We furnish dinosaur trails for zoos and small parks. Visitors now expect the star of the trail to be alive, so we need an animatronic Tyrannosaurus, about 7 m long, striding over an imitation-rock base. When people approach it must roar, look about, work its jaws, blink, breathe, move its forearms and sway its tail, then come to rest in the same pose. We will place 40 a year.

It stands outdoors all year on a concrete pad and plugs into an ordinary 110 V socket. Visitors are kept back by a rope, but some will reach over it, so a hand in the mouth must come to no harm. Staff need a stop button, and the animal may restart only when someone resets it. Park mechanics must be able to change any drive on site.

| Need | Target or limit |
|---|---|
| Length | about 7 m |
| Height, any pose | under 3 m (pavilion roofs) |
| Mass, complete | 650 kg at most |
| Base | within a 3 × 4 m pad |
| Supply | 110 V, 15 A socket; 1,350 W running |
| Snout sweep | at least 350 mm to each side |
| Tail tip sweep | at least 0.8 m to each side |
| Jaw, open and shut | within 2.5 s |
| Eyelids, to shut | within 0.4 s |
| Bite at any tooth | under 150 N |
| Keeper on the base between the feet | 1,000 N |
| Storm, at rest | 30 m/s gust |
| Starts for a visitor at | 5 m |
| Works cost | under US$15,000 |

The designer's answer:

**What the storm and the stride ask**

A 30 m/s gust presses with 563 Pa. On about 6.5 m² of flank, with a shape factor of 1.2, that is 4.4 kN at 1.7 m height, or 7.5 kN·m. I plan on 500 kg in all. The body above the legs is about 300 kg, with its centre some 0.75 m ahead of the hip.

**Decisions**

1. **Anchors, not ballast.** The base rails reach 720 mm from the middle, and I do not count on the light joists beyond them, so the weight resists with 500 × 9.81 × 0.72 = 3.5 kN·m. Ballast for the missing 4 kN·m would add about 570 kg and break the mass limit. Six lugs for M16 ground anchors take it instead: 4 kN·m over 1.35 m is 3 kN, shared by three.

2. **Two striding legs of one tube.** The feet stand 1,160 mm apart fore and aft. The front leg carries 2.9 kN × 1.30 / 1.16 = 3.3 kN, which bends its hip end with 2.0 kN·m. The gust adds about 1.8 kN·m sideways. On a 60 × 60 × 5 tube (section modulus about 17.5 cm³) that is roughly 220 MPa at a corner, so the legs are S355. Each leg bolts to the hip with eight M12 screws, and to the base with four M16 in 22 mm holes, which take up welding error.

3. **A level back.** A rearing animal would hit the roof limit. With the spine level and the neck pitching ±12°, the top of the snout rises to 1.74 + 0.59 cos 12° + 1.61 sin 12° = 2.65 m.

4. **Cranks, not reversing actuators.** Linear actuators would reverse at every stroke and need position feedback. A worm gearmotor that turns a crank one way sets its range by geometry, holds its pose unpowered and needs only one home contact. The cost aim settles it. The needs below are estimates at the crank, at mid-stroke.

| Motion | Throw / lever, mm | Need / rated, N·m |
|---|---|---|
| Neck | 65 / 310 | 82 / 195, with springs |
| Head | 50 / 145 | 34 / 45 |
| Jaw | 30 / 106 | 14 / 35 |
| Eyelids | 10 / 20 | 0.5 / 0.65 |
| Arms | 38 / 147 | 5 / 12 |
| Breathing | 20 / 450 | 3 / 12 |
| Tail | 30 / 190 | 16 / 45 |

5. **Springs carry half the head.** Neck, head and jaw, about 99 kg at 0.83 m, pull with 0.81 kN·m. Unaided, the crank would need 810 × 65 / 310 = 170 N·m, which leaves little for friction and starting. Two tension springs of 8 mm wire pull about 810 N each, 260 mm above the axis, and take 0.42 kN·m. Threaded adjusters let them off for service. With the rod off for a change of motor, though, the head could drop on the mechanic, so the neck needs a lock to the torso frame that holds at whatever pitch the motor failed and bears the full 0.81 kN·m.

6. **One motor for three tail joints.** Three gearmotors would swing the tail just as well, but cost two more motors, drivers and cables. Instead, two crossed rods make each segment follow the one before. The front rod measures 1,026 mm from ball to ball. Bare M12 studding would buckle there at about 1.0 kN, and a blocked tail can load it with about 1.8 kN at mid-stroke, so a tube of 18 × 2.5 mm stiffens each rod.

7. **A jaw that gives way.** With a solid rod the motor's current limit allows 42 / 0.030 × 0.106 = 148 N·m at the hinge. Less about 50 N·m to lift the jaw, that is 190 N at the rear teeth, and more near dead centre. The rod is therefore a 900 N gas traction spring. It leaves 95 − 50 = 45 N·m: about 50 N at the front teeth and 90 to 100 N at the rear. The teeth are soft foam.

8. **Lids with their own drive.** At the jaw's 30 rpm they would take a second to shut. A small 100 rpm motor shuts both lids in half a turn, 0.3 s, through a coupling rod.

9. **Moulded skins, parted at every joint.** Carving foam by hand is repeated for each animal; at 40 a year moulds repay themselves. The trunk skins part on the middle plane and are glued to hoops of 6 mm bar. At neck and tail joints each skin turns on a knuckle that is round about the axis, and coated stretch fabric covers the lap. Rain leaves by five 12 mm slots in the middle seam.

10. **Rock that can be stood on.** An 8 mm foam shell alone would not carry a keeper. It is glued to 9 mm plywood on 20 × 20 × 2 joists, 505 mm apart. Taken as simply supported over 670 mm, a joist sees 1,000 × 670 / 4 / 725 = 231 MPa, just under S235's yield; being continuous, it sees less.

11. **Mains stays in one box.** A steel box on the base holds a 1,500 W, 24 V supply, a 30 mA breaker, seven drivers and a stop relay with manual reset. One motion cable enters the left foot, climbs the leg to a junction box on the pelvis and branches along the spine, with slack at the joints. Motors have keyed plugs. A 6 m infrared sensor starts the show.

**Making forty a year**

- Frame: sawn tube, bent bar and laser-cut plate, welded, then painted. S235, with S355 for leg tubes and soles, torso posts, tail beams with their lever and horns, jaw bow and cross tube, belly bows, hoops and the neck's spring bar.
- Shafts and spindles: S355, turned with shoulders for bought insert bearings. The arm shaft is plain bright bar.
- Cranks: C45, milled; the larger ones are broached for keys.
- Skins, gums, tongue, teeth, toes and rock: self-skinning foam, shaped to leave the mould.
- Claws and eyes: printed resin. Eyelids: printed PA12.
- Control box: laser-cut and folded DC01.
- Bought: gearmotors, bearings, rod ends, gas spring, electrics.

**From bare frame to standing animal**

1. Weld the base and lay its middle deck panel.
2. Weld the torso and set it on a trestle. Hang arms, breathing panel, neck, head, jaw and tail on their bearings, in that order, and fit each one's motor, crank and rod before the next; the neck gets its springs too.
3. Lay the harness and run the bare frame.
4. Glue on skins from the tail tip inward, then arms, mouth and head, and last the fabric.
5. Screw on the legs, lift the animal onto the base, bolt the feet and set the anchors.
6. Screw on the side deck panels; finish legs and toes; plug in box, loudspeaker and sensor.

For service, eight hatches give access to the drives, junction box and rear tail joints.

**Against the brief**

- Length: met, 7.0 m.
- Height: met, about 2.65 m with the head raised.
- Mass: to be weighed; estimates run from 500 to 570 kg, before the stronger deck is added.
- Base: met, about 2.5 × 3.5 m.
- Supply: to be measured. All motors at rated current draw 47 A × 24 V = 1,130 W, or about 1,320 W at the socket with controls and 90% efficiency. All seven at their limits together would briefly exceed 1,350 W, so the sequencer must stagger their starts.
- Snout: met, 1,170 × sin 20° = 400 mm.
- Tail tip: met, about 0.95 m to the lesser side.
- Jaw: met, 2 s at rated speed.
- Eyelids: 0.3 s by rated speed; to be tested, since the torque margin is thin.
- Bite: 90 to 100 N at the worst tooth by calculation; to be tested, as the gas spring stiffens when drawn out. Over the crank's 60 mm it must stay under (150 × 0.45 + 50) / 0.106 = 1,110 N.
- Keeper: to be tested; joist stress is near the limit and the plywood will give. Under a person that is too little margin: the joists must be 30 × 30 × 2, which see 1,000 × 670 / 4 / 1,865 = 90 MPa and add 7 kg, and the plywood's thickness over 505 mm has to be worked out.
- Gust: anchor load is small; the whole frame is to be tested. On about 1.2 m² of tail the gust turns the root joint with 0.9 kN·m, or 140 N·m at the crank. The head takes about 0.3 kN·m, or 100 N·m at its crank. Both 70 N·m clutches slip, so the rods and joints of tail and head must be worked out at the ends of their swings. Without anchors it can tip.
- Start at 5 m: missed straight ahead. The snout reaches 1.5 m beyond the sensor, so that visitor is 6.5 m from it, and its 6 m rating must become 8 m; visitors who come from outside its 90° view need a second sensor, aimed at their path.
- Stop and reset: met by the relay.
- Same pose at rest: every crank has a home contact; overrun is to be tested.
- Outdoors all year: not shown. The box sheds some 130 W into 25 m³/h of air, which warms it by about 16 K; the supply's output in summer heat has to be checked.
- Drive changes on site: not yet shown. Hatches are sealed in, so each opening takes a knife, fresh silicone and paint. The head and breathing motors go in from below, before the skins; I have yet to work out their way through a hatch.
- Cost: not costed; parts and hours must be priced before release. Cranks, one tail motor and cut-and-welded steel serve it.

Other trade-offs: the tail rods pass the hoops with only a few millimetres to spare, so any hoop that touches in the bare run must be reset, and the drain slots must be kept free of glue.

I have yet to draw the neck's lock, the stronger deck, the 8 m sensor and the second one into the model that follows. No animal leaves the works before all four are in.

design.py (build123d, millimetres) builds the pieces and their assembly, and ends with product, the parts list, where each made piece names the folder of its shop programs. Its other words: bodies: what moves as one, the first standing still; joins: how the copies of a body hold; joints: a tree, each at 0 in the pose drawn; loops: pins that close a linkage; springs: their two ends; cables: drawn only; order: each copy with the way it comes from, and how far; show: about six seconds of the product at work; stands: false if it is held, hung or bolted down; mounted: what a wall, door or bench holds; slings: cloth or cord fast to two bodies; carries: the load of its use; yearly: how many are made in a year; spec: the ratings, loads, sizes and flows of such a product; drives: what moves each axis; tools: tool points with their payload. Part 1 of 5:

FILE: design.py
"""Animatronic Tyrannosaurus, 7 m: a welded steel frame and seven crank drives under skinned foam.

The animal faces -y, its left side is +x, and its hip stands over y = 0.
"""

import math
from bisect import bisect
from functools import cache

from build123d import *


# ---------------------------------------------------------------- axes
DECK = 200  # top of the rock base
HIP_Z = 1720
NECK_AXIS = Vector(0, -1300, 1740)
YAW_AXIS = Vector(0, -2000, 1925)
JAW_AXIS = Vector(0, -2190, 1600)  # low in the throat, so that the jaw draws back inside the upper teeth as it shuts
EYE = Vector(240, -2360, 2245)
TAIL_Z = 1850
TAIL_AXES = [Vector(0, y, TAIL_Z) for y in (600, 1500, 2400)]
TAIL_TIP = 3820
FEET = {"left": Vector(490, 520, DECK), "right": Vector(-450, -640, DECK)}
SIDES = {"left": 1, "right": -1}
ARM_X = 400
ARM_HANG = {"left": 0, "right": 36}  # the right arm is set lower on the shaft

# ---------------------------------------------------------------- skin
LAP_GAP = 4  # a socket is this much larger than its knuckle's rows; the knuckle's waist adds to the gap
TRUNK_POINTS = 34  # round half a section
NECK_KNUCKLE = (410, 460)  # half width, radius about the pitch axis
HEAD_KNUCKLE = (295, 360)  # radius about the yaw axis, half height

# Trunk rows: y, half width, underside, top, fullness (2 is an ellipse)
NECK_ROWS = [(-2000, 295, 1565, 2285, 2), (-1900, 292, 1535, 2272, 2), (-1790, 325, 1462, 2232, 2.1), (-1670, 352, 1400, 2185, 2.1), (-1550, 362, 1345, 2150, 2), (-1460, 384, 1309, 2171, 2), (-1400, 400, 1291, 2189, 2), (-1340, 408, 1282, 2198, 2)]
TORSO_ROWS = [(-1460, 396, 1297, 2183, 2), (-1380, 430, 1258, 2218, 2.05), (-1280, 458, 1230, 2240, 2.1), (-1100, 470, 1200, 2252, 2.1), (-880, 490, 1170, 2280, 2.05), (-620, 502, 1115, 2315, 2.05), (-330, 470, 1130, 2350, 2.15), (0, 425, 1250, 2372, 2.3), (300, 385, 1365, 2335, 2.2), (480, 346, 1418, 2284, 2.05), (565, 319, 1450, 2251, 2), (640, 314, 1461, 2239, 2)]
TAIL_ROWS = [
    [(560, 301, 1474, 2226, 2), (600, 304, 1470, 2230, 2), (640, 301, 1474, 2226, 2), (700, 298, 1472, 2228, 2), (780, 304, 1482, 2222, 2.05), (1150, 262, 1535, 2168, 2.05), (1470, 208, 1592, 2108, 2), (1530, 204, 1599, 2101, 2)],
    [(1470, 192, 1611, 2089, 2), (1500, 194, 1608, 2092, 2), (1530, 192, 1611, 2089, 2), (1575, 192, 1610, 2090, 2), (1640, 200, 1606, 2096, 2.05), (2050, 168, 1645, 2056, 2.05), (2420, 135, 1680, 2020, 2)],
    [(2380, 122, 1692, 2008, 2), (2400, 124, 1690, 2010, 2), (2420, 122, 1692, 2008, 2), (2455, 124, 1690, 2010, 2), (2510, 132, 1688, 2014, 2), (2900, 100, 1728, 1975, 2), (3300, 66, 1778, 1940, 2), (3650, 36, 1836, 1924, 2), (3790, 19, 1872, 1920, 2), (TAIL_TIP, 6, 1892, 1908, 2)]]
TAIL_KNUCKLES = [(304, 380), (194, 242), (124, 160)]  # radius about the joint, half height

# Stretch fabric, brushed with silicone, carries the hide over every joint. Each piece is trimmed to these ends in x, y and z
HIDE_CLOTH, THROAT_SEAM = 0.5, 1905
HIDES = {"Nape": ((-400, 400), (-2030, -1795), (THROAT_SEAM, 2400)), "Throat": ((-400, 400), (-2175, -1795), (1400, THROAT_SEAM)), "Belly": ((-215, 215), (-1045, -475), (1000, 1400)),
         **{name: ((0, 500), ends, (1200, 2400)) for name, ends in (("Neck", (-1610, -1425)), ("Tail root", (605, 815)), ("Tail middle", (1495, 1690)), ("Tail tip", (2385, 2560)))}}
# Under it the foam is cut back, so that the lip of the next skin swings clear: y, depth
NECK_WAIST = [(-2300, 10), (-2000, 12), (-1946, 20), (-1900, 34), (-1842, 43), (-1818, 0), (-1582, 0), (-1550, 28), (-1507, 22), (-1460, 14), (-1340, 12)]
TAIL_WAISTS = [[(560, 12), (700, 14), (770, 0), (1530, 0)], [(1470, 10), (1575, 12), (1645, 0), (2420, 0)], [(2380, 2), (2420, 2), (2455, 8), (2520, 0), (TAIL_TIP, 0)]]
NECK_PLEAT, TAIL_PLEAT = 0.5, -1.2  # the slack, in shares of that depth: tucked into the creases of the neck, a raised fold on the tail

# Rooms inside the skins, obround: y, half width, floor, ceiling; a pair of ribs lies in some of these rows
SKULL_ROOM = [(-3100, 50, 1880, 2080), (-3030, 84, 1860, 2110), (-2940, 122, 1850, 2225), (-2780, 150, 1880, 2270), (-2620, 172, 1926, 2300), (-2520, 188, 1944, 2318), (-2400, 200, 1944, 2338), (-2345, 210, 1740, 2342), (-2150, 255, 1700, 2325), (-2080, 250, 1700, 2270)]
NECK_ROOM = [(-2120, 230, 1635, 2215), (-2030, 240, 1615, 2235), (-1920, 202, 1620, 2195), (-1840, 202, 1585, 2180), (-1680, 286, 1460, 2135), (-1520, 275, 1405, 2088), (-1340, 364, 1330, 2152)]
TORSO_ROOM = [(-1250, 398, 1295, 2185), (-1090, 420, 1240, 2210), (-770, 446, 1180, 2256), (-480, 444, 1160, 2296), (-200, 413, 1212, 2324), (100, 376, 1325, 2326), (360, 332, 1422, 2282), (540, 285, 1486, 2214)]
TAIL_ROOMS = [[(560, 262, 1520, 2180), (750, 254, 1526, 2175), (1026, 240, 1555, 2150), (1340, 194, 1606, 2096), (1450, 174, 1632, 2068)],
              [(1470, 160, 1648, 2052), (1680, 158, 1652, 2050), (1945, 140, 1676, 2026), (2230, 120, 1700, 2000), (2370, 112, 1708, 1992)],
              [(2380, 106, 1712, 1988), (2450, 104, 1714, 1986), (2600, 94, 1730, 1974), (2900, 70, 1760, 1942), (3250, 36, 1806, 1900), (3350, 24, 1820, 1880)]]

# Leg rows: z, inner side, parting, outer side (all from the middle plane), front, back
THIGH_ROWS = {"left": [(720, 358, 485, 612, 150, 610), (880, 356, 495, 645, -110, 450), (1080, 370, 510, 690, -330, 310), (1300, 330, 500, 685, -420, 290), (1550, 290, 430, 655, -450, 380), (1800, 250, 370, 600, -430, 420), (2050, 220, 300, 505, -350, 370), (2230, 180, 230, 385, -240, 270), (2325, 130, 160, 250, -90, 130)],
              "right": [(720, 322, 455, 590, -745, -400), (880, 325, 470, 625, -800, -350), (1080, 320, 490, 685, -930, -330), (1300, 310, 490, 690, -900, -130), (1550, 290, 430, 660, -740, 170), (1800, 250, 370, 600, -560, 350), (2050, 220, 300, 505, -390, 350), (2230, 180, 230, 385, -250, 260), (2325, 130, 160, 250, -90, 130)]}
ANKLE_ROWS = [(0, 150, -200, 160), (70, 148, -190, 165), (180, 128, -120, 165), (290, 120, -90, 185), (360, 124, -110, 180)]  # height over the deck, half width, front, back
GROIN_Z = 1640  # the inner half of a leg ends in the belly
TOE_ROWS = [(60, 46, 352), (125, 50, 335), (180, 56, 235), (255, 60, 160), (340, 62, 122), (385, 71, 128), (425, 75, 130), (465, 70, 120), (495, 54, 102), (510, 36, 84)]  # distance from the ankle, half width, height
TOE_SPLAY = [(-45, -18, 0.88), (0, 0, 1), (45, 18, 0.88)]  # root beside the middle, angle, length
# Arm rows about the shoulder: length along the arm, y, z, lean of the section, half depth, half width
ARM_ROWS = [(0, 0, 84, 0, 18, 16), (20, 0, 64, 0, 56, 50), (50, 0, 34, 0, 78, 68), (84, 0, 0, 0, 85, 74), (180, -12, -96, 4, 76, 64), (280, -22, -195, 12, 60, 52), (360, -45, -272, 48, 58, 52), (440, -120, -305, 80, 50, 50), (540, -220, -318, 82, 42, 52), (600, -275, -330, 72, 40, 62), (630, -303, -340, 70, 32, 58)]
FINGER_ROWS = [(0, 0, 0, 0, 25, 23), (50, 3, -50, 8, 26, 24), (95, 18, -93, 26, 22, 21), (135, 40, -127, 36, 19, 18)]
TONGUE_ROWS = [(-3060, 14, 26), (-3030, 44, 52), (-2960, 74, 66), (-2850, 98, 80), (-2720, 118, 78), (-2580, 132, 50), (-2486, 135, 36)]  # y, half width, height
TONGUE_LOBE = [(0.92, 0.45), (0.72, 0.8), (0.42, 1), (0.16, 0.98), (0, 0.8)]  # shares of half width and height

# Contours of the head's left half, each from the middle of the snout to the back of the head
SKULL_NET = [
    [(0, -3168, 1800), (72, -3146, 1780), (136, -3088, 1758), (186, -2995, 1757), (219, -2850, 1785), (238, -2700, 1820), (257, -2570, 1860), (280, -2455, 1866), (303, -2350, 1864), (324, -2240, 1885), (332, -2120, 1905), (325, -1990, 1965)],  # edge of the lip
    [(0, -3170, 1886), (72, -3148, 1862), (137, -3090, 1837), (186, -2995, 1825), (219, -2850, 1842), (238, -2700, 1880), (257, -2570, 1920), (280, -2455, 1914), (303, -2350, 1910), (324, -2240, 1945), (330, -2120, 1975), (316, -1990, 2020)],  # top of the lip scales
    [(0, -3168, 2010), (76, -3146, 2000), (140, -3092, 1985), (184, -2995, 1985), (208, -2850, 2000), (222, -2700, 2015), (252, -2570, 2060), (264, -2470, 2030), (286, -2350, 1995), (312, -2225, 2035), (320, -2110, 2070), (294, -1990, 2090)],  # cheek
    [(0, -3138, 2130), (62, -3118, 2122), (115, -3068, 2112), (155, -2980, 2115), (182, -2840, 2135), (195, -2700, 2155), (225, -2560, 2195), (232, -2450, 2195), (250, -2350, 2170), (298, -2235, 2195), (300, -2120, 2200), (250, -1990, 2165)],  # under the eye
    [(0, -3094, 2220), (45, -3080, 2214), (85, -3036, 2208), (120, -2950, 2208), (146, -2820, 2245), (170, -2695, 2272), (192, -2560, 2290), (222, -2460, 2308), (248, -2365, 2348), (270, -2250, 2372), (266, -2135, 2335), (190, -1990, 2236)],  # foot of the ridge
    [(0, -3055, 2260), (32, -3045, 2260), (62, -3008, 2266), (92, -2935, 2268), (114, -2815, 2290), (134, -2695, 2312), (154, -2560, 2334), (185, -2470, 2360), (212, -2380, 2412), (226, -2250, 2438), (215, -2120, 2390), (130, -1990, 2280)],  # top of the ridge
    [(0, -3030, 2277), (0, -3010, 2289), (0, -2972, 2308), (0, -2910, 2328), (0, -2810, 2340), (0, -2695, 2345), (0, -2560, 2362), (0, -2470, 2375), (0, -2370, 2388), (0, -2250, 2392), (0, -2120, 2370), (0, -1990, 2314)]]  # crown
JAW_NET = [
    [(0, -3118, 1347), (60, -3100, 1355), (114, -3048, 1388), (150, -2960, 1444), (173, -2855, 1515), (194, -2750, 1600), (217, -2645, 1688), (253, -2520, 1738), (288, -2400, 1780), (318, -2280, 1822), (330, -2160, 1848), (324, -2030, 1850)],  # edge of the lip
    [(0, -3112, 1315), (61, -3090, 1318), (115, -3028, 1345), (151, -2932, 1397), (174, -2824, 1468), (196, -2715, 1553), (222, -2616, 1635), (261, -2500, 1682), (294, -2384, 1724), (319, -2268, 1764), (326, -2160, 1790), (316, -2048, 1795)],  # foot of the lip scales
    [(0, -3086, 1278), (52, -3060, 1278), (100, -2995, 1295), (134, -2900, 1342), (154, -2790, 1408), (176, -2680, 1480), (210, -2580, 1552), (256, -2470, 1595), (286, -2360, 1635), (302, -2260, 1665), (302, -2170, 1685), (290, -2080, 1700)],  # side
    [(0, -3054, 1256), (35, -3030, 1253), (65, -2970, 1264), (86, -2872, 1300), (98, -2758, 1362), (112, -2640, 1418), (134, -2535, 1466), (170, -2435, 1505), (200, -2335, 1535), (214, -2255, 1555), (218, -2190, 1568), (212, -2120, 1580)],  # underside
    [(0, -3027, 1245), (0, -3005, 1242), (0, -2958, 1248), (0, -2860, 1282), (0, -2745, 1342), (0, -2628, 1396), (0, -2520, 1434), (0, -2425, 1460), (0, -2335, 1476), (0, -2265, 1484), (0, -2205, 1488), (0, -2150, 1490)]]  # keel
SCALES_ALONG = [2, 2, 2, 3, 3, 3, 3, 2, 2, 2, 2]  # between the points of a contour
SKULL_BANDS = [(1, 10, 8), (3, 3.5, 2), (3, 3, 2), (2, 2.5, 3), (1, 2, 10), (2, 1.5, 3)]  # between two contours: rows of scales, their height at the snout and at the back
JAW_BANDS = [(1, 5, 11), (2, 1, 4), (2, 1, 3), (2, 1, 2)]
LIP_WALL, GUM_BACK, GUM_PROUD = 9, -2400, 5
UPPER_GUM, PALATE_VAULT, LOWER_GUM = 68, 54, 26  # depths from the lip's edge
PALATE_INSET, GULLET = 48, (195, 90)  # the cloth at the back of the mouth: half width, and the room behind it
NOSTRIL = Vector(118, -3012, 2155)
RIDGE_KNOBS = [(2.9, 10), (3.1, 11), (3.3, 12), (3.5, 13), (3.7, 14), (3.92, 15), (4.16, 16), (4.42, 17), (4.7, 18), (5, 19), (5.3, 20), (5.6, 21), (5.9, 22), (6.25, 24), (6.7, 27), (7.2, 29), (7.7, 31), (8.15, 32), (8.6, 32), (9.05, 31), (9.5, 29), (9.9, 26), (10.2, 22)]  # place along the contour, radius
RIDGE, TEMPLE_KNOBS = 4.55, [(9.15, 3.85, 27), (9.1, 3.55, 25), (9, 3.28, 23), (8.8, 3.02, 20)]  # the ridge lies between two contours; behind the eye: place along and across, radius
EYE_R, LID_GAP, LID_WALL = 34, 1.5, 2.5
LID_R, ORBIT_R, LOWER_LID = EYE_R + LID_GAP + LID_WALL, 41, (45, 20)  # the lower lid's radius, and its edge below the middle of the eye
LID_EDGE, LID_WRINKLES, LID_WRINKLE = 2.5, (10, 24, 38), (3, 1.2)  # its edge from the middle; degrees from there; a wrinkle's radius and height
EYE_FOLD = (Vector(8, 56, 0), 28, 1.5)  # behind the eye: place, radius, height in radii
TOOTH_SIZES = {"Fang": (26, 98), "Tooth": (23, 84), "Small tooth": (20, 66)}  # root diameter, crown
TOOTH_ROOT, TOOTH_COLLAR, TOOTH_CURVE = 14, 18, 0.13  # the collar stays round until it has left the sloping gum
TOOTH_SPLAY = 11  # the upper teeth lean out, and pass the lower lip
HORN_ROWS = [(0, 1), (0.38, 0.9), (0.72, 0.58), (1, 0.12)]  # shares of a tooth's or claw's length and diameter
UPPER_TEETH = [(22, -3140, "Fang"), (69, -3121, "Fang"), (113, -3078, "Fang"), (141, -3035, "Tooth"), (163, -2980, "Tooth"), (179, -2922, "Tooth"), (190, -2865, "Fang"), (199, -2798, "Tooth"), (206, -2738, "Tooth"), (213, -2686, "Tooth"), (219, -2648, "Small tooth")]
LOWER_TEETH = [(17, -3090, "Small tooth"), (52, -3071, "Tooth"), (84, -3040, "Tooth"), (93, -2992, "Tooth"), (113, -2954, "Fang"), (128, -2918, "Tooth"), (140, -2884, "Tooth"), (147, -2845, "Tooth"), (156, -2800, "Tooth"), (166, -2752, "Small tooth"), (174, -2708, "Small tooth")]
CLAW_SIZES = {"Toe claw": (54, 80), "Finger claw": (28, 75)}
CLAW_PIN = (10, 20)

# Rock base and speaker rock
BASE_OUTLINE = [(-960, -1900), (-520, -2010), (-60, -1950), (420, -2020), (900, -1900), (1130, -1500), (1200, -900), (1290, -260), (1190, 300), (1180, 800), (1090, 1210), (620, 1060), (150, 970), (-330, 950), (-790, 860), (-1010, 540), (-960, 0), (-1030, -480), (-1020, -930), (-970, -1350)]
BASE_MIDDLE, BASE_WALL, CRAG = Vector(100, -450), 8, 18  # crags rise in ledges of this height
ROCK_PLACE = Pos(-320, 220, DECK) * Rot(0, 0, 18)
ROCK_PLAN = [(-120, -170), (110, -170), (200, -70), (185, 100), (70, 170), (-110, 160), (-200, 50), (-190, -90)]
ROCK_LEVELS = [(0, 1.14, 0), (25, 1.12, 0), (110, 1.05, 0), (330, 1.02, 2), (400, 0.9, -2), (560, 0.7, -12), (595, 0.45, -20)]  # height, size, shift
ROCK_SPUR = [(0, 140, -235), (130, 100, -200), (190, 40, -160)]  # height, half width, front
ROCK_WALL, GRILLE_RINGS, GRILLE_SLOT = 15, (18, 36, 54), 8
BOX_PLACE = Pos(-70, 755, DECK)
SENSOR_PLACE = Pos(720, -1650, DECK)
LEVEL_GROUND = [(Pos(foot) * Pos(0, -190, 0), 540, 780) for foot in FEET.values()] + [(ROCK_PLACE, 560, 540), (BOX_PLACE, 430, 410), (SENSOR_PLACE, 120, 120), (Pos(170, 540, 0), 560, 420), (Pos(650, -800, 0), 130, 1700), (Pos(780, 400, 0), 60, 560), (Pos(520, 760, 0), 400, 60)]
BASE_SEAM, PANELS = 365, ("right", "middle", "left")
# The rockwork lies on plywood, and that on steel joists, so that it can be walked on
DECK_BOARD, BOARD_SHARE, BOARD_ENDS = 9, 0.96, (-1900, 1050)  # its thickness, its share of the outline
JOIST_LENGTH, JOIST_PITCH, JOIST_STARTS = 1850, 505, (-915, -830, -800, -740, -790, -780)  # x of each one's right end
OUTRIGGERS, OUTRIGGER_PITCH, OUTRIGGER_LENGTH = 3, 330, 200  # behind the last joist, from the left seam outward, where the boards reach furthest
DECK_SCREW, DECK_SCREW_INSET = (4, 6.5, 16), 100  # its pilot, clearance hole and counterbore

# Openings and beds in the skin
GLUE_GAP, BEDDING = 0.1, 1  # round a glued pin; how deep the frame presses into the foam
NECK_WINDOW = (-2200, -2045, 1500, 1760)  # the jaw's bearings swing in it
HATCH_SQUEEZE, HATCH_LEAN, HATCH_CORNER = 1.5, 4, 40
HATCHES = {"torso": (-930, 1790, 300, 200), "chest": (-780, 1720, 560, 240), "tail root": (1290, 1850, 340, 200), "tail middle": (2195, 1850, 340, 200)}  # y, z, length, height; the chest's is on the left, the others on the right
# Each hatch is sealed in with a bead of silicone and painted over; it takes a knife to open it
TOP_HATCHES = {"crown": (-2350, 2270, 300, 200), "neck": (-1702, 2020, 160, 330), "back": (-660, 2150, 340, 280), "rump": (150, 2200, 420, 240)}  # over the spine: y, a height within the room, length, width
BELLY_PANEL = (135, -985, -575, 1500)  # half width, front, back, top
BELLY_GAPS = (40, 20, 60)  # beside, before and behind it: the fabric is free where the panel moves most
# Rain that enters at eyes, mouth and armholes runs out by slots in the middle seam; at throat, neck and belly they lead out under the fabric's hem
DRAIN_WIDTH = 12
SKIN_DRAINS = {"snout": (-2948, -2932, 1810, 1860), "chin": (-2960, -2944, 1240, 1370), "throat": (-2192, -2120, 1480, 1550), "neck": (-1840, -1778, 1420, 1480), "belly": (-530, -458, 1090, 1170)}  # front, back, bottom, top
HIP_WINDOW_R, ARMHOLE = 125, {"left": 150, "right": 172}  # the reach of each armhole from the shoulder
LEG_ROOMS = {"left": [(190, 446, 504, 488, 640), (560, 446, 504, 488, 640), (640, 446, 504, 385, 615)], "right": [(190, 446, 504, -672, -520), (560, 446, 504, -672, -520)]}  # where the skin grips the tube
LEG_WALL, LEG_LEVELS = 30, (720, 800, 880, 980, 1080, 1300, 1550, 1800, 2050, 2130)  # higher up the room follows the outside
JAW_SLOPE = 28
JAW_PLANE = Plane(Pos(0, -2370, 1666) * Rot(JAW_SLOPE, 0, 0))
JAW_TROUGH = [(45, -665), (88, -595), (112, -375), (190, -135), (235, 65), (235, 325)]
HINGE_PIT = (120, [(-2425, 1655), (-2325, 1545), (-2000, 1545), (-2000, 1900), (-2300, 1720)])  # in the jaw: half width, side view
WEB_X, WEB_ENDS, WEB_PLEAT, WEB_WALL, WEB_LAP = 230, (-2500, -2175), (22, 9), 2, 22  # square to the jaw's axis, so that it folds flat; pleats: pitch, depth
WEB_POCKET = [(-2558, 1900), (-2558, 1700), (-2524, 1606), (-2440, 1650), (-2150, 1810), (-2150, 1900)]  # in the jaw; the pleats fold into it
TOE_CLAW_Z, FINGER_SPREAD = 52, (27, 14)
CABLE_HEEL = 606
DEW_KNUCKLE = [(0, 27, 29), (25, 24, 30), (55, 6, 26), (80, -22, 16)]  # from which the dew toe hangs: height, reach, half width
DEW_TOE = (-150, 55, 330)  # its root, from the middle of the sole

# ---------------------------------------------------------------- frame (all of it
WELD_GAP = 0.2  # round a shaft that is welded into a plate
RUNNING = 0.02  # off each journal, h7
FLOAT = 1  # between a spindle's upper shoulder and its bearing; it takes up the welded fork's error
BASE_TUBE, HIP_TUBE, LEG_TUBE, MAIN_TUBE, FLAT_TUBE = (80, 3), (80, 4), (60, 5), (60, 4), (80, 3, 40)  # size, wall, and the width of one that is not square
TRUSS_TUBE, BRACE_TUBE, LIGHT_TUBE, JAW_TUBE, RUNG_TUBE = (40, 3), (40, 2), (30, 2), (25, 2), (20, 2)
TAIL_NAMES, TAIL_TUBES = ("root", "middle", "tip"), [(50, 3), TRUSS_TUBE, (30, 3)]
BASE_HALF, BASE_TIES = 700, (-1750, -610, 550)
JOISTS = [(x, BASE_TIES[0] - (FLAT_TUBE[2] + RUNG_TUBE[0]) / 2 + k * JOIST_PITCH) for k, x in enumerate(JOIST_STARTS)]
JOIST_TOP = DECK - BASE_WALL - DECK_BOARD
ANCHOR_LUG, ANCHOR_HOLE, ANCHOR_X = (90, 80, 10), 18, 630  # for M16 ground anchors, which are set with the side panels off
FOOT_PLATE, FOOT_BOLTS, FOOT_HOLE, DRAIN = (200, 230, 12), (140, 160), 22, 8  # the wide holes take up the error of the welded legs
LEG_X = 475
SOLE_Z = BASE_TUBE[0] + 2 * FOOT_PLATE[2]
LEG_BONES = {"left": [(550, SOLE_Z), (550, 580), (-130, 1100), (0, HIP_Z)], "right": [(-610, SOLE_Z), (-610, 620), (-700, 1100), (0, HIP_Z)]}  # sole, ankle, knee, hip
THIGH_OVERHANG, GUSSET = 60, (130, 6)
HIP_FLANGE, HIP_BOLT_R, HIP_BOLT_ANGLES = (180, 12), 75, (42, 74, 106, 138)  # to each side of the thigh tube
HIP_FACE = LEG_X - LEG_TUBE[0] / 2 - HIP_FLANGE[1]
HIP_DOWEL, HIP_DOWEL_R, DOWEL_PLAY = (10, 20), 68, 0.2
RAIL_X, RAIL_LOW, RAIL_HIGH, RAIL_END = 150, 1560, 1920, 480
POST_Y, UPPER_TIES, LOWER_TIES = -620, (-900, -620, 460), (-1040, -620, 460)
DIAGONAL_RUN, STERN_POST_Y = 440, 250
HARNESS_Z, RUNGS, NECK_RUNG_Y = 1815, (-630, -394), -1800  # the harness is tied to rungs
FRAME_EARTH = (-760, 1615)  # on the chest's motor plate
BULKHEAD, BULKHEAD_WINDOW = (370, 1370, 1945, 10), (220, 1405)  # width, bottom, top, thickness; width, bottom
RIB_BAR, RIB_BEND, RIB_END = 6, 10, 5  # a rib's legs end this far from the middle of their beam
NECK_BEAM_START, NECK_BEAM_Z, SKULL_BEAM_Z = -1320, 1900.5, 1931.5
SNOUT_BEAM_Z = SKULL_BEAM_Z + (TAIL_TUBES[0][0] + LIGHT_TUBE[0]) / 2
SKULL_BEAM, SNOUT_BEAM = (-1965, -2230), (-2120, -2970)
JAW_BOW = (75, 555)  # half width, straight length
JAW_PAD = (200, 140, 10, 84, 40)  # width, length, thickness; the notch that the cheeks swing in
JAW_STOP, JAW_HEEL = 17, (30, 70, 28)  # degrees wider, just past the crank's range; the ends of a heel's face behind the axis, and its depth
FORK_POST, FORK_BACK = 120, 120  # the post's height; a plate's length behind the spindle
TAIL_BEAMS = [(-35, 850), (-30, 855), (-25, 930)]  # from each joint
TAIL_HORNS = {"Front tail horn": (110, 30, 70, 90), "Rear tail horn": (68, 20, 50, 70)}  # to the pin; root on its short and long side; first horn before its joint
HORN_TIP, ROD_SLEEVE, SLEEVE_INSET = 18, (18, 2.5), 120  # the sleeve keeps a coupling rod from buckling
LEVER_T, LIFTING_Y, VENT, LEAD_IN, CRANK_LEAD_IN = 12, 180, 14, 1, 0.5
LIFTING_HOLE, FRONT_LIFT = 36, (-745, 2190)  # the front one lies over the body's centre of mass
CLEARANCE = {4: 4.5, 5: 5.5, 6: 6.6, 8: 9, 10: 10.5, 12: 13.5, 14: 15.5, 16: 17.5}
PITCHES = {3: 0.5, 4: 0.7, 5: 0.8, 6: 1, 8: 1.25, 10: 1.5, 12: 1.75, 14: 2, 16: 2}
ARM_HUB, ARM_SHAFT, ARM_ROD, ARM_PIN = (40, 40), (20, 2 * ARM_X + 40), 16, (8, 40)
ARM_BONE, ARM_BEND = [(0, 0), (-28, -285), (-250, -324)], 40
BELLY_BOWS, BELLY_BOW = (-900, -760, -620), (430, 33)  # radius, angle
SPRING_X, SPRING_RISE, SPRING_BAR = 140, 260, (30, 330)
SPRING_LUG, ADJUSTER = (60, 12), (12, 24, 260)  # the eye bolt's shank, the bore of its eye, its length from there
HOOK_SEAT, HOOK_GROOVE = 1.5, 9  # depth and width of the groove in which a hook lies
NECK_SPRING = (8, 56, 45, 470, 570)  # wire, outside, coils, free, fitted
EYE_BRACKET, EYE_STALK = (175, 50, 40, 3), (10, 25, 85)  # half span, width, rise to the eye, sheet; diameter, drop, length
STALK_END = EYE.X - EYE_BRACKET[0] + 10  # behind the middle of the eye
LID_LEVER, LID_BOSS, LID_PLAY = (9, 6, 8), (14, 33), 0.15  # radii at hub and pin, thickness; diameter, and its face from the middle of the eye
LID_END_PLAY = 0.35  # between each boss and the eye, which are both printed
LID_PIN, LID_INSERT = (5, 2 * LID_R + LID_LEVER[2]), (5, 6, 8)  # a heat-set insert: thread, outside, length

# Insert bearing units to ISO 3228. Inserts: bore, inner ring's length, its short end, its outside, outer ring's width, its outside, grub screw
INSERTS = {204: (20, 31, 12.7, 28.3, 17, 47, 6), 205: (25, 34.1, 14.3, 33.7, 17, 52, 6), 206: (30, 38.1, 15.9, 39.7, 19, 62, 6), 208: (40, 49.2, 19, 52.5, 21, 80, 8)}
PILLOW_BLOCKS = {204: (33.3, 127, 38, 95, 13, 14, 65, 20), 205: (36.5, 140, 38, 105, 13, 15, 71, 23), 208: (49.2, 184, 54, 137, 17, 18, 100, 36)}  # shaft height, length, width, bolts, slot, foot, top, body
FLANGE_UNITS = {204: (113, 60, 90, 12, 11, 25, 15), 206: (148, 80, 117, 16, 14, 31, 18)}  # length, width, bolts, hole, flange, hub, middle
FORK_T, COLLARS = {204: 12, 206: 12}, {204: 25, 205: 30, 206: 35, 208: 45}  # a shaft between its shoulders
BULKHEAD_Y = NECK_AXIS.Y + PILLOW_BLOCKS[208][0] + BULKHEAD[3]  # its back
ARM_AXIS = Vector(0, BULKHEAD_Y + PILLOW_BLOCKS[204][0], 1440)
HANGER = (190, 245, 10)
BELLY_AXIS = Vector(0, LOWER_TIES[0] + HANGER[2] / 2 + PILLOW_BLOCKS[204][0], 1360)
BLOCK_X = {"neck": RAIL_X, "arms": RAIL_X, "jaw": 75, "breathing": 70}

# ---------------------------------------------------------------- drives (all of it
# Worm gearmotors: half of the gearbox, its depth, worm's offset, motor's diameter and length, shaft, half the screw pattern, screw
GEARMOTORS = {"large": (72, 100, 63, 98, 240, 25, 34, 8), "middle": (50, 70, 40, 68, 170, 18, 27, 6), "wiper": (42, 62, 30, 60, 120, 12, 24, 6)}
LID_MOTOR = (58, 40, 33, 18, 31.5, 52, 15)  # gearbox, shaft from its end, motor, shaft's length
LID_MOTOR_HOLES = [(x, y) for x in (-35, 13) for y in (-15, 15)]
KEYS = {25: (8, 7, 4, 3.3), 18: (6, 6, 3.5, 2.8), 12: (4, 4, 2.5, 1.8)}  # DIN 6885: width, height, depth in the shaft and in the hub
# Cranks: bore, thickness, radius at hub and tip, throws, pin thread, set screw, from the gearbox to the crank's outer face
CRANKS = {"large": (25, 30, 28, 18, (65,), 16, 8, 52), "middle": (18, 20, 22, 18, (30, 50), 12, 6, 38), "wiper": (12, 16, 16, 13, (20, 38), 12, 6, 34), "lid": (8, 8, 9, 5.5, (10,), 5, 4, 15)}
ROD_ENDS = {5: (8, 6, 16, 11.1, 27, 10, 9, 9, 5), 12: (16, 12, 30, 22.2, 50, 22, 17.5, 19, 8), 16: (21, 15, 42, 28.6, 64, 28, 22, 22, 12)}  # ISO 12240-4: ball's width, eye's width, eye, ball, length, thread, shank, flats; spacer
CRANK_NAMES = {"large": "Large crank", "middle": "Middle crank", "wiper": "Wiper crank", "lid": "Lid crank"}
SPACERS, LOCK_NUTS, GRUB_LENGTH = {5: 8, 12: 16, 16: 20}, {5: 2.5, 10: 5, 12: 6, 16: 8}, {4: 6, 6: 10, 8: 12}
PIN_SCREWS = {5: (20, 20), 12: (40, 45), 16: (55, 55)}  # lengths: into a crank; through a lever and its lock nut
COUPLING_SPACER, COUPLING_SCREW = 13, 50  # lengths at the tail's coupling rods, whose sleeves cross the beams
FLANGE_NUTS = {12: (26, 18), 14: (29.9, 21), 16: (34.5, 24)}  # DIN 6923: flange, flats
HOME_SWITCH, HOME_RADIUS, HOME_GAP = (12, 50), {"large": 80, "middle": 66}, 2
# Linkages: gearmotor, axis, the way that the pins point, middle of the crank's face, way to the motor, throw, lever, lever's side, lever's turn from mid-stroke
DRIVES = {"neck": ("large", NECK_AXIS, (1, 0, 0), (42, -760, 2050), (0, 1, 0), 65, 310, 1, 0),
          "head": ("middle", YAW_AXIS, (0, 0, 1), (145, -1680, 1968.5), (0, 1, 0), 50, 145, -1, 0),
          "jaw": ("middle", JAW_AXIS, (1, 0, 0), (35, -2325, 2110), (0, -1, 0), 30, 106, 1, 3),
          "eyelid": ("lid", EYE, (0, 1, 0), (40, EYE.Y + LID_R + LID_LEVER[2], 2267), (-1, 0, 0), 10, 20, 1, -25),
          "arms": ("wiper", ARM_AXIS, (1, 0, 0), (6, -950, 1680), (0, 0, 1), 38, 147, 1, 0),
          "breathing": ("wiper", BELLY_AXIS, (1, 0, 0), (6, -555, 1680), (0, 0, 1), 20, 450, -1, 2.3),
          "tail": ("middle", TAIL_AXES[0], (0, 0, -1), (55, 330, 1813), (0, -1, 0), 30, 190, -1, 0)}
MOTOR_NAMES = {"neck": "Neck", "head": "Swing", "jaw": "Jaw", "eyelid": "Lid", "arms": "Wiper", "breathing": "Wiper", "tail": "Swing"}
RATINGS = {"neck": (195, 245, 10), "head": (45, 60, 12), "jaw": (35, 42, 30), "eyelid": (0.65, 1.3, 100), "arms": (12, 16, 20), "breathing": (12, 16, 20), "tail": (45, 60, 12)}  # at the crank: N m rated and at the driver's current limit, rpm
MOTOR_TYPES = {"Neck": ("worm gear motor IP65, 24 V 370 W, 250:1, 10 rpm, 195 N m, shaft 25 mm", 12000, 700), "Swing": ("worm gear motor IP65, 24 V 120 W, 200:1, 12 rpm, 45 N m, slip clutch 70 N m, shaft 18 mm", 4200, 280),
               "Jaw": ("worm gear motor IP65, 24 V 180 W, 80:1, 30 rpm, 35 N m, shaft 18 mm", 4200, 280), "Wiper": ("wiper-type worm gear motor IP65, 24 V 50 W with parking contact, 20 rpm, 12 N m, shaft 12 mm", 1900, 130),
               "Lid": ("worm gear motor IP65, 24 V 12 W with parking contact, 100 rpm, 0.65 N m, flatted shaft 8 mm", 390, 19)}  # as sold; grams of case and shaft
GAS_SPRING = (28, 230, 30)  # the jaw's rod: its barrel, the barrel's length, each stud

# ---------------------------------------------------------------- electrics (inside
BOX, BOX_SHEET, BOX_LIP, BOX_FOOT = (420, 400, 228), 1.5, 25, (20, 8)
BOX_SCREWS, BOX_SCREW_Z, BOX_EAVES, BOX_FEET = (-150, 150), 16, 8, (380, 320)
SEAL_GAP, SEAL_SQUEEZE, SEAL_GRIP, SEAL_WIDTH = 3, 1.3, 8, 6  # the sponge bulb between the box's ends and its cover is squeezed by 30%
BOX_LIP_LENGTH, BOX_END_WIDTH, BOX_END_HEIGHT, PANEL_PLAY = BOX[0] - 40, BOX[1] - 2 * (BOX_SHEET + SEAL_GAP), BOX[2] - SEAL_GAP, 0.4
FILTER_CUT, FILTER_GRILLE, FILTER_DEPTHS = 92, (109, 4), {"Filter fan": 58, "Outlet filter": 19}
FAN_AT, OUTLET_AT, COVER_EARTH_AT = (125, 155), (-130, 165), (60, 180)  # y, z in the box's end; x, z in the cover's back
PILOT, STANDOFF_HOLE, EARTH_AT, EARTH_RING, LUG_LENGTH = 2.7, 4.2, (140, 50), (10, 5.3, 0.8), 18
SUPPLY, SUPPLY_AT, SUPPLY_SCREWS = (278, 84, 127), (-25, 132), (230, 50)  # on its side
DIN_RAIL, DIN_X, DIN_SCREWS = (290, 35, 7.5), -52, 274  # EN 60715
DIN_UNITS = {"Residual-current breaker": (36, 82, 68), "Control supply": (53, 82, 58), "Safety relay": (23, 82, 100), "Contactor": (36, 82, 62), "Sound player": (54, 82, 58),
             "Return block": (28, 66, 50), "Fuse block": (72, 80, 50), "Neck driver": (45, 80, 70), "Motor driver": (23, 80, 70)}
DIN_ROWS = {9: ["Residual-current breaker", "Control supply", "Safety relay", "Contactor", "Return block", "Sound player"], -114: ["Fuse block", "Neck driver", *["Motor driver"] * (len(DRIVES) - 1)]}  # by y; 40 of room for wires on both sides
BOARD, BOARD_AT, BOARD_HOLES, STANDOFF = (90, 130, 1.6), (150, -60), (80, 120), 10
BOARD_PLUGS = {"supply": (-38, 45), "drivers": (-38, 10), "sound": (-38, -35), "homes": (38, -20), "sensor": (38, 25), "stop": (38, 42)}
# Through the box's ends: end, y, z, hole, outside diameter and length, inside diameter and length
PANEL_PARTS = {"Motion socket": (1, -60, 110, 50, 60, 45, 58, 22), "Audio socket": (1, -125, 110, 16, 21, 38, 20, 14), "Sensor socket": (1, -10, 70, 16, 21, 38, 20, 14),
               "Mains gland": (-1, 70, 120, 20, 26, 26, 26, 6), "Main switch": (-1, 20, 180, 22, 36, 24, 40, 45), "Stop button": (-1, -130, 175, 22, 40, 32, 36, 45), "Reset button": (-1, -60, 175, 22, 29, 14, 30, 45)}
JUNCTION_BOX, JUNCTION_SCREWS = (200, 120, 75), 224
PLUGS, PLUG_THREAD = {"Motion plug": (50, 60, 70), "Motor plug": (23, 28, 50), "Sensor plug": (12, 15, 40)}, 8  # keyed circular plugs: thread, diameter, length; how far they screw on
SPEAKER, SENSOR, PLUG, PLUG_AT = (130, 58), (90, 110), (30, 45, 24), Vector(-420, 1500, 12)

ON_FLOOR, HANGING = (Align.CENTER, Align.CENTER, Align.MIN), (Align.CENTER, Align.CENTER, Align.MAX)
X, Y, Z = Vector(1, 0, 0), Vector(0, 1, 0), Vector(0, 0, 1)


# ================================================================ sculpting
def along(rows, s):
    """The row at s, on curves that pass through all rows and never overshoot them."""
    k = min(max(bisect([r[0] for r in rows], s) - 1, 0), len(rows) - 2)
    step = rows[k + 1][0] - rows[k][0]
    t = (s - rows[k][0]) / step

    def slope(j, i):
        rates = [(b[i] - a[i]) / (b[0] - a[0]) for a, b in zip(rows[max(j - 1, 0):j + 1], rows[max(j, 1):j + 2])]
        return 2 * rates[0] * rates[-1] / (rates[0] + rates[-1]) if rates[0] * rates[-1] > 0 else 0

    return [(1 + 2 * t) * (1 - t) ** 2 * a + t * t * (3 - 2 * t) * b + step * t * (1 - t) * ((1 - t) * slope(k, i) - t * slope(k + 1, i)) for i, (a, b) in enumerate(zip(rows[k], rows[k + 1]))]


def uneven(i, j=0):
    """A fixed scatter between -1 and 1, so that no two folds, scales or crags are alike."""
    return math.sin(13 * i + 78 * j + 5 * i * j + 2 * i * i)


def bell(value, middle, width):
    return math.exp(-((value - middle) / width) ** 2)


def fold_stations(start, end, pitch):
    """Where the sections of a folded skin lie: (place, number of the fold, whether it is the crease)."""
    count = max(round((end - start) / pitch), 1)
    creases = [start, *(start + (end - start) * (k + 0.18 * uneven(k)) / count for k in range(1, count)), end]
    return [(a + (b - a) * f, k + f, f == 0 and k > 0) for k, (a, b) in enumerate(zip(creases, creases[1:])) for f in (0, 0.24, 0.72)] + [(end, count, False)]


def facets(rows, like=None):
    """The hide between rows of points, laid in small flat scales, which may be parted like those of other rows"""
    def quads(net):
        return [quad for lower, upper in zip(net, net[1:]) for quad in zip(lower, lower[1:], upper[1:], upper)]

    faces = []
    for (a, b, c, d), (p, q, r, s) in zip(quads(rows), quads(like or rows)):
        if abs((b - a).cross(c - a).normalized().dot(d - a)) < 1e-8:
            patches = [(a, b, c, d)]
        else:
            patches = [(a, b, c), (a, c, d)] if (p - r).length < (q - s).length else [(a, b, d), (b, c, d)]
        faces += [Face(Wire.make_polygon(patch)) for patch in patches]
    return faces


def closed(faces):
    body = Solid(Shell(faces))
    return body if body.volume > 0 else body.fix()


def lofted(rings):
    """A body through closed rings of points."""
    return closed(facets([ring + ring[:1] for ring in rings]) + [Face(Wire.make_polygon(rings[k])) for k in (0, -1)])


def between(net, other):
    """The body between two nets of points."""
    rims = [rows[0] + [row[-1] for row in rows[1:-1]] + rows[-1][::-1] + [row[0] for row in rows[-2::-1]] for rows in (net, other)]
    return closed(facets(net) + facets(other, like=net) + facets(rims))


def arches(arch, stations, depth=lambda s, t: 0, sweep=lambda s, k, t: 0, swell=lambda s, t: 0, fade=0.45, points=12):
    """The sections of half a body. arch(s) gives a section's two feet, its rise and its fullness; t runs round it.
    A crease sinks in by depth and dies away by fade; sweep leads it fore and aft; swell raises a muscle."""
    first, last, rings = stations[0][0], stations[-1][0], []
    for s, k, crease in stations:
        rings.append([])
        for j in range(points + 1):
            t = math.pi * j / points
            up = math.sin(t) if 0 < j < points else 0
            a, b, rise, n = arch(s + up * min(1, (s - first) / 150, (last - s) / 150) * sweep(s, k, t))
            out = ((a - b) / 2 * math.cos(t) + rise * up) / (abs(math.cos(t)) ** n + up ** n) ** (1 / n)
            sunk = crease * depth(s, t) * (1 - fade * (1 + math.sin(3 * t + 2.4 * k))) - swell(s, t)
            rings[-1].append((a + b) / 2 + out * (1 - sunk / out.length))
    return rings


def folded(arch, stations, **relief):
    return lofted(arches(arch, stations, **relief))


def obround(u0, u1, v0, v1, steps=12):
    """Corners round an obround that is longer in v."""
    r, turns = (u1 - u0) / 2, [math.pi * (k + 0.5) / steps for k in range(2 * steps)]
    reach = r / math.cos(math.pi / 2 / steps)
    return [(u0 + r + reach * math.cos(t), (v1 - r if t < math.pi else v0 + r) + reach * math.sin(t)) for t in turns]


def trunk_arch(rows, waist=None):
    def arch(s):
        y, width, low, high, n = along(rows, s)
        sunk = along(waist, s)[1] if waist else 0
        return Vector(0, y, low + sunk), Vector(0, y, high - sunk), Vector(width - sunk, 0, 0), n
    return arch


def limb_arch(rows, way=1):
    def arch(s):
        _, y, z, lean, depth, width = along(rows, s)
        across = Vector(0, depth, 0).rotate(Axis.X, -way * lean)
        return Vector(0, y, z) - across, Vector(0, y, z) + across, Vector(width, 0, 0), 2.2
    return arch


def room(rows):
    """The hollow of a trunk skin."""
    return lofted([[Vector(x, y, z) for x, z in obround(-width, width, low, high)] for y, width, low, high in rows])


def socket(centre, axis, radius, half_length):
    """The seat of a knuckle: an ellipse turned about the joint's axis, with the lap's gap."""
    plane, turns = Plane(centre, x_dir=Y, z_dir=axis), [math.radians(a) for a in range(5, 360, 10)]
    sizes = [((radius + LAP_GAP) * math.sin(a), (half_length + LAP_GAP) * math.cos(a)) for a in turns[:18]]
    return lofted([[centre + plane.x_dir * r * math.cos(t) + plane.y_dir * r * math.sin(t) + plane.z_dir * h for t in turns] for r, h in sizes])


def side_cut(outline, start, end, radius=0):
    """A prism across the animal, from its outline (y, z)."""
    with BuildPart() as prism:
        with BuildSketch(Plane.YZ.offset(start)) as side:
            Polygon(*outline, align=None)
            if radius:
                fillet(side.vertices(), radius)
        extrude(amount=end - start, dir=(1, 0, 0))
    return prism.part


def oblong(u0, u1, v0, v1):
    return [(u0, v0), (u1, v0), (u1, v1), (u0, v1)]


def on_curve(points, u):
    """The point at u on a smooth curve through points 0, 1, 2 ..."""
    k = min(max(int(u), 0), len(points) - 2)
    b, c, t = points[k], points[k + 1], u - k
    a = points[k - 1] if k else [2 * p - q for p, q in zip(b, c)]
    d = points[k + 2] if k + 2 < len(points) else [2 * q - p for p, q in zip(b, c)]
    return [q + t * (r - p + t * (2 * p - 5 * q + 4 * r - s + t * (3 * (q - r) + s - p))) / 2 for p, q, r, s in zip(a, b, c, d)]


def on_contour(contour, u):
    """The same on a contour of the head, which crosses the middle plane squarely."""
    x, y, z = contour[1]
    return on_curve([(-x, y, z), *contour], u + 1)


def scale_rows(net, bands, way, folds=lambda u, v: 0):
    """The outside of half the skull or jaw, from the lip to the middle plane: rows of raised scales between its contours. way: 1 if the contours climb."""
    top, back = len(net) - 1, len(net[0]) - 1
    (_, y0, z0), (_, y1, z1) = net[0][-1], net[-1][-1]
    columns = [k + j / n for k, n in enumerate(SCALES_ALONG) for j in range(n)] + [back]

    def bare(u, v):
        return Vector(on_curve([on_contour(contour, u) for contour in net], v))

    def point(u, v, lift):
        p = bare(u, v)
        p += (bare(u + 0.01, v) - p).cross(bare(u, v + 0.01) - p).normalized() * way * lift
        return Vector(0 if u == 0 or v == top else p.X, y0 + (y1 - y0) * (p.Z - z0) / (z1 - z0) if u == back else p.Y, p.Z)

    def corners(band, row):
        rows = bands[band][0]
        v = band + row / rows
        return [(u + 0.09 * uneven(i, round(6 * v)) * (0 < u < back and 1 < v < top - 2), v + 0.28 / rows * uneven(i // 2, round(6 * v) + 1) * (0 < row < rows)) for i, u in enumerate(columns)]

    def contour(spots, height, share):
        across = [(a[0] + (b[0] - a[0]) * f, a[1] + (b[1] - a[1]) * f, part) for a, b in zip(spots, spots[1:]) for f, part in ((0, 0), (0.2, 1), (0.8, 1))] + [(*spots[-1], 0)]
        return [point(u, v, share * max(part * height(u), folds(u, v))) for u, v, part in across]

    levels = []
    for band, (rows, front, rear) in enumerate(bands):
        shape = [(0, 0), (0.13, 0.65), (0.4, 1), (0.68, 1), (0.9, 0.6)] if rows == 1 else [(0, 0), (0.16, 1), (0.84, 1)]
        for row in range(rows):
            for f, share in shape:
                spots = [(a[0] + (b[0] - a[0]) * f, a[1] + (b[1] - a[1]) * f) for a, b in zip(corners(band, row), corners(band, row + 1))]
                levels.append(contour(spots, lambda u: front + (rear - front) * u / back, share))
    return levels + [contour([(u, top) for u in columns], lambda u: 0, 0)]


def scaly(levels):
    """The body under these rows."""
    mouth = [Vector(0, p.Y + 30 * max(1 - i / 15, 0), p.Z) for i, p in enumerate(levels[0])]
    middle = [level[0] for level in levels[:-1]] + levels[-1] + mouth[::-1]
    levels = [mouth, *levels]
    return closed(facets(levels) + [Face(Wire.make_polygon(rim)) for rim in (middle, [level[-1] for level in levels])])


def skin(form):
    """A skin is its outer body less its hollows."""
    outer, hollows = form
    with BuildPart() as shell:
        add(outer)
        add(hollows, mode=Mode.SUBTRACT)
    return shell.part


def notched(form, *cuts):
    """The same form with windows cut from outside."""
    return form[0].cut(*cuts), form[1]


def top_cut(name, grow=0, wider=0):
    """The opening of a hatch over the spine: its ends lean out to seat the plug, its sides lean in to catch it"""
    y, floor, length, width = TOP_HATCHES[name]
    levels = [(floor + rise, (rise - 100) * math.tan(math.radians(HATCH_LEAN))) for rise in (0, 300)]
    return lofted([[Vector(u * ((width + wider) / 2 + grow - lean), y + v * (length / 2 + grow + lean), z) for u, v in oblong(-1, 1, -1, 1)] for z, lean in levels])


def drain(name):
    front, back, bottom, top = SKIN_DRAINS[name]
    with BuildPart() as slot:
        with BuildSketch(Plane.XY.offset(bottom)):
            with Locations((0, (front + back) / 2)):
                SlotOverall(back - front, DRAIN_WIDTH, rotation=90)
        extrude(amount=top - bottom)
    return slot.part


def other_side(part):
    return part.mirror(Plane.YZ)


# ================================================================ head
def lip_z(net, y):
    return along([p[1:] for p in net[0]], y)[1]


def lip_line(net):
    front = net[0][0][1]
    return [(y, lip_z(net, y)) for y in (front + (GUM_BACK - front) * k / 20 for k in range(21))]


def gum_body(net, low, high, inset=LIP_WALL):
    """A slab that follows the lip, from low to high above its edge, and inset from its outline."""
    lip = [Vector(on_contour(net[0], u / 3)[:2]) for u in range(-1, 28)]
    plan = [b + (c - a).normalized().rotate(Axis.Z, 90) * inset for a, b, c in zip(lip, lip[1:], lip[2:])]
    line = lip_line(net)
    band = side_cut([(y, z + low) for y, z in line] + [(y, z + high) for y, z in line[::-1]], -400, 400)
    with BuildPart() as slab:
        with BuildSketch(Plane.XY.offset(1100)):
            Polygon(*[(-p.X, p.Y) for p in plan[:0:-1]], *[(p.X, p.Y) for p in plan], align=None)
        extrude(amount=1000, dir=(0, 0, 1))
        add(band, mode=Mode.INTERSECT)
    return slab.part


def bulb(centre, radius, rise=1, facet=20):
    return lofted([[centre + Vector(math.cos(lean), math.sin(lean) * math.cos(turn), rise * math.sin(lean) * math.sin(turn)) * radius for turn in map(math.radians, range(0, 360, facet))] for lean in map(math.radians, range(20, 170, facet - 1))])


def knob(u, v, radius):
    """One of the row that runs from the nostril up over the eye, and down behind it."""
    return bulb(Vector(on_curve([on_contour(contour, u) for contour in SKULL_NET], v)), radius, 1.15, 36)


def eye_room():
    """The seat of an eye, and behind it the room of its lid's lever and rods"""
    seat = [(-140, ORBIT_R)] + [(ORBIT_R * math.sin(lean), ORBIT_R * math.cos(lean)) for lean in map(math.radians, range(5, 90, 15))]
    return lofted([[EYE + X * x + turned(Y, X, turn) * radius for turn in range(0, 360, 15)] for x, radius in seat]).fuse(side_cut(oblong(EYE.Y + 20, EYE.Y + 68, EYE.Z - 31, EYE.Z + 31), 110, EYE.X + 21))


def skull_rows():
    return scale_rows(SKULL_NET, SKULL_BANDS, 1, folds=lambda u, v: 11 * bell(u, 8, 1.4) * (1 < v < 4))


def jaw_rows():
    return scale_rows(JAW_NET, JAW_BANDS, -1)


@cache
def skull_form():
    outer = scaly(skull_rows())
    with BuildPart() as nostril:
        with BuildSketch(Plane.YZ.offset(NOSTRIL.X - 36)):
            with Locations((NOSTRIL.Y, NOSTRIL.Z)):
                SlotOverall(86, 36, rotation=30)
        extrude(amount=100)
    with BuildPart() as orbit:
        with BuildSketch(Plane(EYE, x_dir=Y, z_dir=X)):
            Circle(ORBIT_R + 1)
            split(bisect_by=Plane.ZX.offset(-LOWER_LID[1]))
        extrude(amount=100)
    lower_lid = bulb(EYE, LOWER_LID[0]) & side_cut(oblong(-2500, -2200, 2100, EYE.Z - LOWER_LID[1] - 1), 0, 400)
    return outer.fuse(lower_lid, bulb(EYE + EYE_FOLD[0], *EYE_FOLD[1:]), *[knob(u, RIDGE, size) for u, size in RIDGE_KNOBS], *[knob(*row) for row in TEMPLE_KNOBS]).cut(nostril.part, orbit.part), [
            gum_body(SKULL_NET, -40, UPPER_GUM), side_cut(oblong(GUM_BACK, GUM_BACK + GULLET[1], 1750, 1950), -GULLET[0] - 5, GULLET[0] + 5),
            room(SKULL_ROOM), eye_room(), socket(YAW_AXIS, (0, 0, 1), *HEAD_KNUCKLE), top_cut("crown"), drain("snout")]


@cache
def make_skull_skin_left():
    return skin(skull_form())


def make_skull_skin_right():
    return other_side(make_skull_skin_left())


@cache
def jaw_form():
    with BuildPart() as trough:  # the jaw frame lies on its floor
        with BuildSketch(JAW_PLANE.offset(BEDDING - JAW_TUBE[0] / 2)):
            Polygon(*JAW_TROUGH, *[(-x, y) for x, y in JAW_TROUGH[::-1]], align=None)
        extrude(amount=300, dir=JAW_PLANE.z_dir)
        add(side_cut(HINGE_PIT[1], -HINGE_PIT[0], HINGE_PIT[0]))
    throat = [socket(YAW_AXIS, (0, 0, 1), *HEAD_KNUCKLE).rotate(Axis(JAW_AXIS, (1, 0, 0)), -end) for end in linkage("jaw")[4]]
    return scaly(jaw_rows()), [lower_gum_body(40), trough.part, web_pocket(320), *throat, drain("chin"), drain("throat")]


@cache
def make_jaw_skin_left():
    return skin(jaw_form())


def make_jaw_skin_right():
    return other_side(make_jaw_skin_left())


def tooth_places(net, teeth, way):
    """Each tooth stands in its gum and curves toward the throat."""
    def lean(x, y):
        return Vector(x, min(y - net[0][3][1], 0)).normalized() * math.tan(math.radians(TOOTH_SPLAY)) * (way < 0) + Z * way

    return [(kind, at((side * x, y, lip_z(net, y)), up, up.cross(Vector(-side * 0.3, 1)).cross(up))) for side in (1, -1) for x, y, kind in teeth for up in [lean(side * x, y)]]


def gum(body, places):
    with BuildPart() as ridge:
        add(body)
        for kind, place in places:
            with Locations(place * Pos(0, 0, -TOOTH_ROOT)):
                Cylinder(TOOTH_SIZES[kind][0] / 2 + GLUE_GAP, 60, align=ON_FLOOR, mode=Mode.SUBTRACT)
    return ridge.part


def upper_gum_body():
    """The vaulted palate takes the tongue and the lower teeth."""
    with BuildPart() as palate:
        add(gum_body(SKULL_NET, -GUM_PROUD, UPPER_GUM))
        add(gum_body(SKULL_NET, -40, PALATE_VAULT, inset=PALATE_INSET), mode=Mode.SUBTRACT)
        add(drain("snout"), mode=Mode.SUBTRACT)
    return palate.part


def make_upper_gum():
    return gum(upper_gum_body(), tooth_places(SKULL_NET, UPPER_TEETH, -1))


def lower_gum_body(top=GUM_PROUD):
    """It ends inside the mouth webs."""
    cheek = web_pocket(32, 100)
    return gum_body(JAW_NET, -LOWER_GUM, top).cut(cheek, other_side(cheek))


def make_lower_gum():
    return gum(lower_gum_body(), tooth_places(JAW_NET, LOWER_TEETH, 1))

def make_gullet():
    """It is glued to the backs of both gums, and hides the jaw's drive."""
    return plate(oblong(-GULLET[0], GULLET[0], lip_z(JAW_NET, GUM_BACK) - LOWER_GUM, lip_z(SKULL_NET, GUM_BACK) + UPPER_GUM), HIDE_CLOTH, 5)


@cache
def tongue_form():
    """Two ribbed lobes with a groove between them, on the floor of the mouth."""
    rings = []
    for s, _, crease in fold_stations(TONGUE_ROWS[0][0], TONGUE_ROWS[-1][0], 28):
        y, width, height = along(TONGUE_ROWS, s)
        half = [(width, -8), (width, 10)] + [(width * u, 10 + (height - 10 - 4 * crease) * v) for u, v in TONGUE_LOBE]
        rings.append([Vector(x, y, lip_z(JAW_NET, y) + z) for x, z in half + [(-x, z) for x, z in half[-2::-1]]])
    return lofted(rings), [gum_body(JAW_NET, -200, GUM_PROUD)]


def make_tongue():
    return skin(tongue_form())


def horn(diameter, length, curve, root):
    """A tooth or claw: it rises along z and curves toward +x, over a round root (diameter, depth)."""
    with BuildPart() as point:
        for f, size in HORN_ROWS:
            with BuildSketch(Plane.XY.offset(f * length)):
                with Locations((curve * length * f * f, 0)):
                    Circle(size * diameter / 2)
        loft(ruled=True)
        Cylinder(root[0] / 2, root[1], align=HANGING)
    return point.part


def tooth(kind):
    """Soft, so that it bends on a hand."""
    diameter, crown = TOOTH_SIZES[kind]
    with BuildPart() as point:
        with Locations((0, 0, TOOTH_COLLAR)):
            add(horn(diameter, crown - TOOTH_COLLAR + GUM_PROUD, TOOTH_CURVE, (diameter, TOOTH_ROOT + TOOTH_COLLAR)))
    return point.part


def make_fang():
    return tooth("Fang")


def make_tooth():
    return tooth("Tooth")


def make_small_tooth():
    return tooth("Small tooth")


def make_toe_claw():
    return horn(*CLAW_SIZES["Toe claw"], 0.38, CLAW_PIN)


def make_finger_claw():
    return horn(*CLAW_SIZES["Finger claw"], 0.25, CLAW_PIN)


def web_slab(start, end, depth=0):
    """What lies between two offsets from the face of a mouth web, which is pleated to that depth."""
    pleats = [(WEB_X + depth * (-1) ** k, 1590 + k * WEB_PLEAT[0] / 2) for k in range(0, 33, 1 if depth else 32)]
    section = [(x + start, z) for x, z in pleats] + [(x + end, z) for x, z in pleats[::-1]]
    return lofted([[Vector(x, y, z) for x, z in section] for y in (WEB_ENDS[0] - 80, WEB_ENDS[1] + 80)])


def web_pocket(width, beyond=0):
    """The web is glued to its outer wall"""
    wall = WEB_PLEAT[1] + WEB_WALL
    return web_slab(wall - width, wall + beyond) & side_cut(WEB_POCKET, -400, 400)


def web_outline():
    front, back = WEB_ENDS
    places = [front, (front + GUM_BACK) / 2, GUM_BACK, (GUM_BACK + back) / 2, back]
    lower = [(y, lip_z(JAW_NET, y) - WEB_LAP) for y in places]
    upper = [(y, lip_z(SKULL_NET, y) - GUM_PROUD + BEDDING / 2) for y in places[::-1]]
    return side_cut(lower + upper + [(front + 35, (lower[0][1] + WEB_LAP + upper[-1][1]) / 2 + rise) for rise in (18, -18)], 150, 400) & web_slab(-50, WEB_PLEAT[1] + WEB_WALL)


def web_thickness():
    return WEB_WALL * math.hypot(1, 4 * WEB_PLEAT[1] / WEB_PLEAT[0])


def make_mouth_web_left():
    with BuildPart() as web:
        add(web_slab(0, web_thickness(), WEB_PLEAT[1]))
        add(web_outline(), mode=Mode.INTERSECT)
    return web.part


def make_mouth_web_right():
    return other_side(make_mouth_web_left())


def make_eye():
    """x points out of the head, y down, z along the pin that its lid turns on."""
    diameter, drop, length = EYE_STALK
    with BuildPart() as eye:
        Sphere(EYE_R)
        Box(3 * EYE_R, 3 * EYE_R, 2 * (LID_BOSS[1] - LID_END_PLAY), mode=Mode.INTERSECT)
        Hole(LID_PIN[0] / 2 + GLUE_GAP)
        with Locations(side_on(-STALK_END, drop)):  # the socket of its steel stalk
            Cylinder(diameter / 2 + GLUE_GAP, length, align=ON_FLOOR, mode=Mode.SUBTRACT)
    return eye.part


def lid_inserts():
    return [Pos(way * DRIVES["eyelid"][6], 0, LID_R + LID_LEVER[2]) for way in (1, -1)]


def make_eyelid():
    """A wrinkled shell that turns about z, across the line of sight, and comes down over the eye."""
    hub, tip, thickness = LID_LEVER
    with BuildPart() as lid:
        with BuildSketch():
            Circle(LID_R)
            with Locations([turned(Y, Z, -angle) * (LID_R + LID_WRINKLE[1] - LID_WRINKLE[0]) for angle in LID_WRINKLES]):
                Circle(LID_WRINKLE[0])
            Circle(LID_R - LID_WALL, mode=Mode.SUBTRACT)
            Polygon(*oblong(LID_EDGE, 2 * LID_R, 0, 2 * LID_R), align=None, mode=Mode.INTERSECT)
        revolve(axis=Axis.X)
        with Locations(*[at(Z * way * LID_BOSS[1], Z * way) for way in (1, -1)]):  # its bosses and its lever of two arms
            Cylinder(LID_BOSS[0] / 2, LID_R + LID_WRINKLE[1] - LID_BOSS[1], align=ON_FLOOR)
        for way in (1, -1):
            extrude(link_outline(hub, tip, way * DRIVES["eyelid"][6]).moved(Pos(0, 0, LID_R)), amount=thickness, dir=Z)
        Hole(LID_PIN[0] / 2 + LID_PLAY, LID_PIN[1])
        with Locations(*lid_inserts()):
            Cylinder(LID_INSERT[1] / 2, thickness, align=HANGING, mode=Mode.SUBTRACT)
    return lid.part


# ================================================================ neck, torso, tail
def neck_rings(waist=None):
    radius, height = HEAD_KNUCKLE
    turns = [math.radians(a) for a in range(21, 0, -7)]
    knuckle = [(YAW_AXIS.Y - radius * math.sin(a), radius * math.cos(a), YAW_AXIS.Z - height * math.cos(a), YAW_AXIS.Z + height * math.cos(a), 2) for a in turns]
    stations = [(r[0], 0, False) for r in knuckle] + fold_stations(YAW_AXIS.Y, NECK_ROWS[-3][0], 68) + [(r[0], 0, False) for r in NECK_ROWS[-2:]]
    return arches(trunk_arch(knuckle + NECK_ROWS, waist), stations, depth=lambda s, t: 1.5 + 30 * bell(t, 1.65, 0.5) + 9 * bell(t, 2.9, 0.7), fade=0.25,
                  sweep=lambda s, k, t: bell(s, -1730, 170) * (55 * math.sin(4 * t - 4.2) + 9 * math.sin(7 * t + 2 * k)),
                  swell=lambda s, t: 34 * bell(s, -1790, 95) * bell(t, 0.35, 0.6), points=TRUNK_POINTS)


@cache
def neck_form():
    return lofted(neck_rings(NECK_WAIST)).cut(side_cut(oblong(*NECK_WINDOW), -1, 400)), [room(NECK_ROOM), top_cut("neck"), drain("neck")]


def make_neck_skin_left():
    return skin(neck_form())


def make_neck_skin_right():
    return other_side(make_neck_skin_left())


def torso_rings():
    """Half of the torso: a folded shoulder, a smooth chest, ribs and a sagging fold on the flank, a keel under the belly."""
    def swell(s, t):
        return 42 * bell(s, -1235, 105) * bell(t, 1.3, 0.36) + 22 * bell(s, -800, 190) * bell(t, 1.02, 0.1) + 26 * bell(s, -640, 170) * bell(t, 0, 0.25) + 14 * bell(t, math.pi, 0.12) * bell(s, -400, 650)

    stations = fold_stations(TORSO_ROWS[0][0], -560, 75) + [(y, 12, False) for y in range(-480, 320, 80)] + fold_stations(320, TORSO_ROWS[-1][0], 105)
    return arches(trunk_arch(TORSO_ROWS), stations, depth=lambda s, t: 1.5 + (9 + 13 * bell(s, -1230, 130)) * bell(t, 1.5, 0.55) + 7 * bell(t, 2.7, 0.7), swell=swell,
                  sweep=lambda s, k, t: bell(s, -1150, 330) * (70 * math.sin(2.5 * t - 3.8) + 10 * math.sin(7 * t + 2 * k)), points=TRUNK_POINTS)
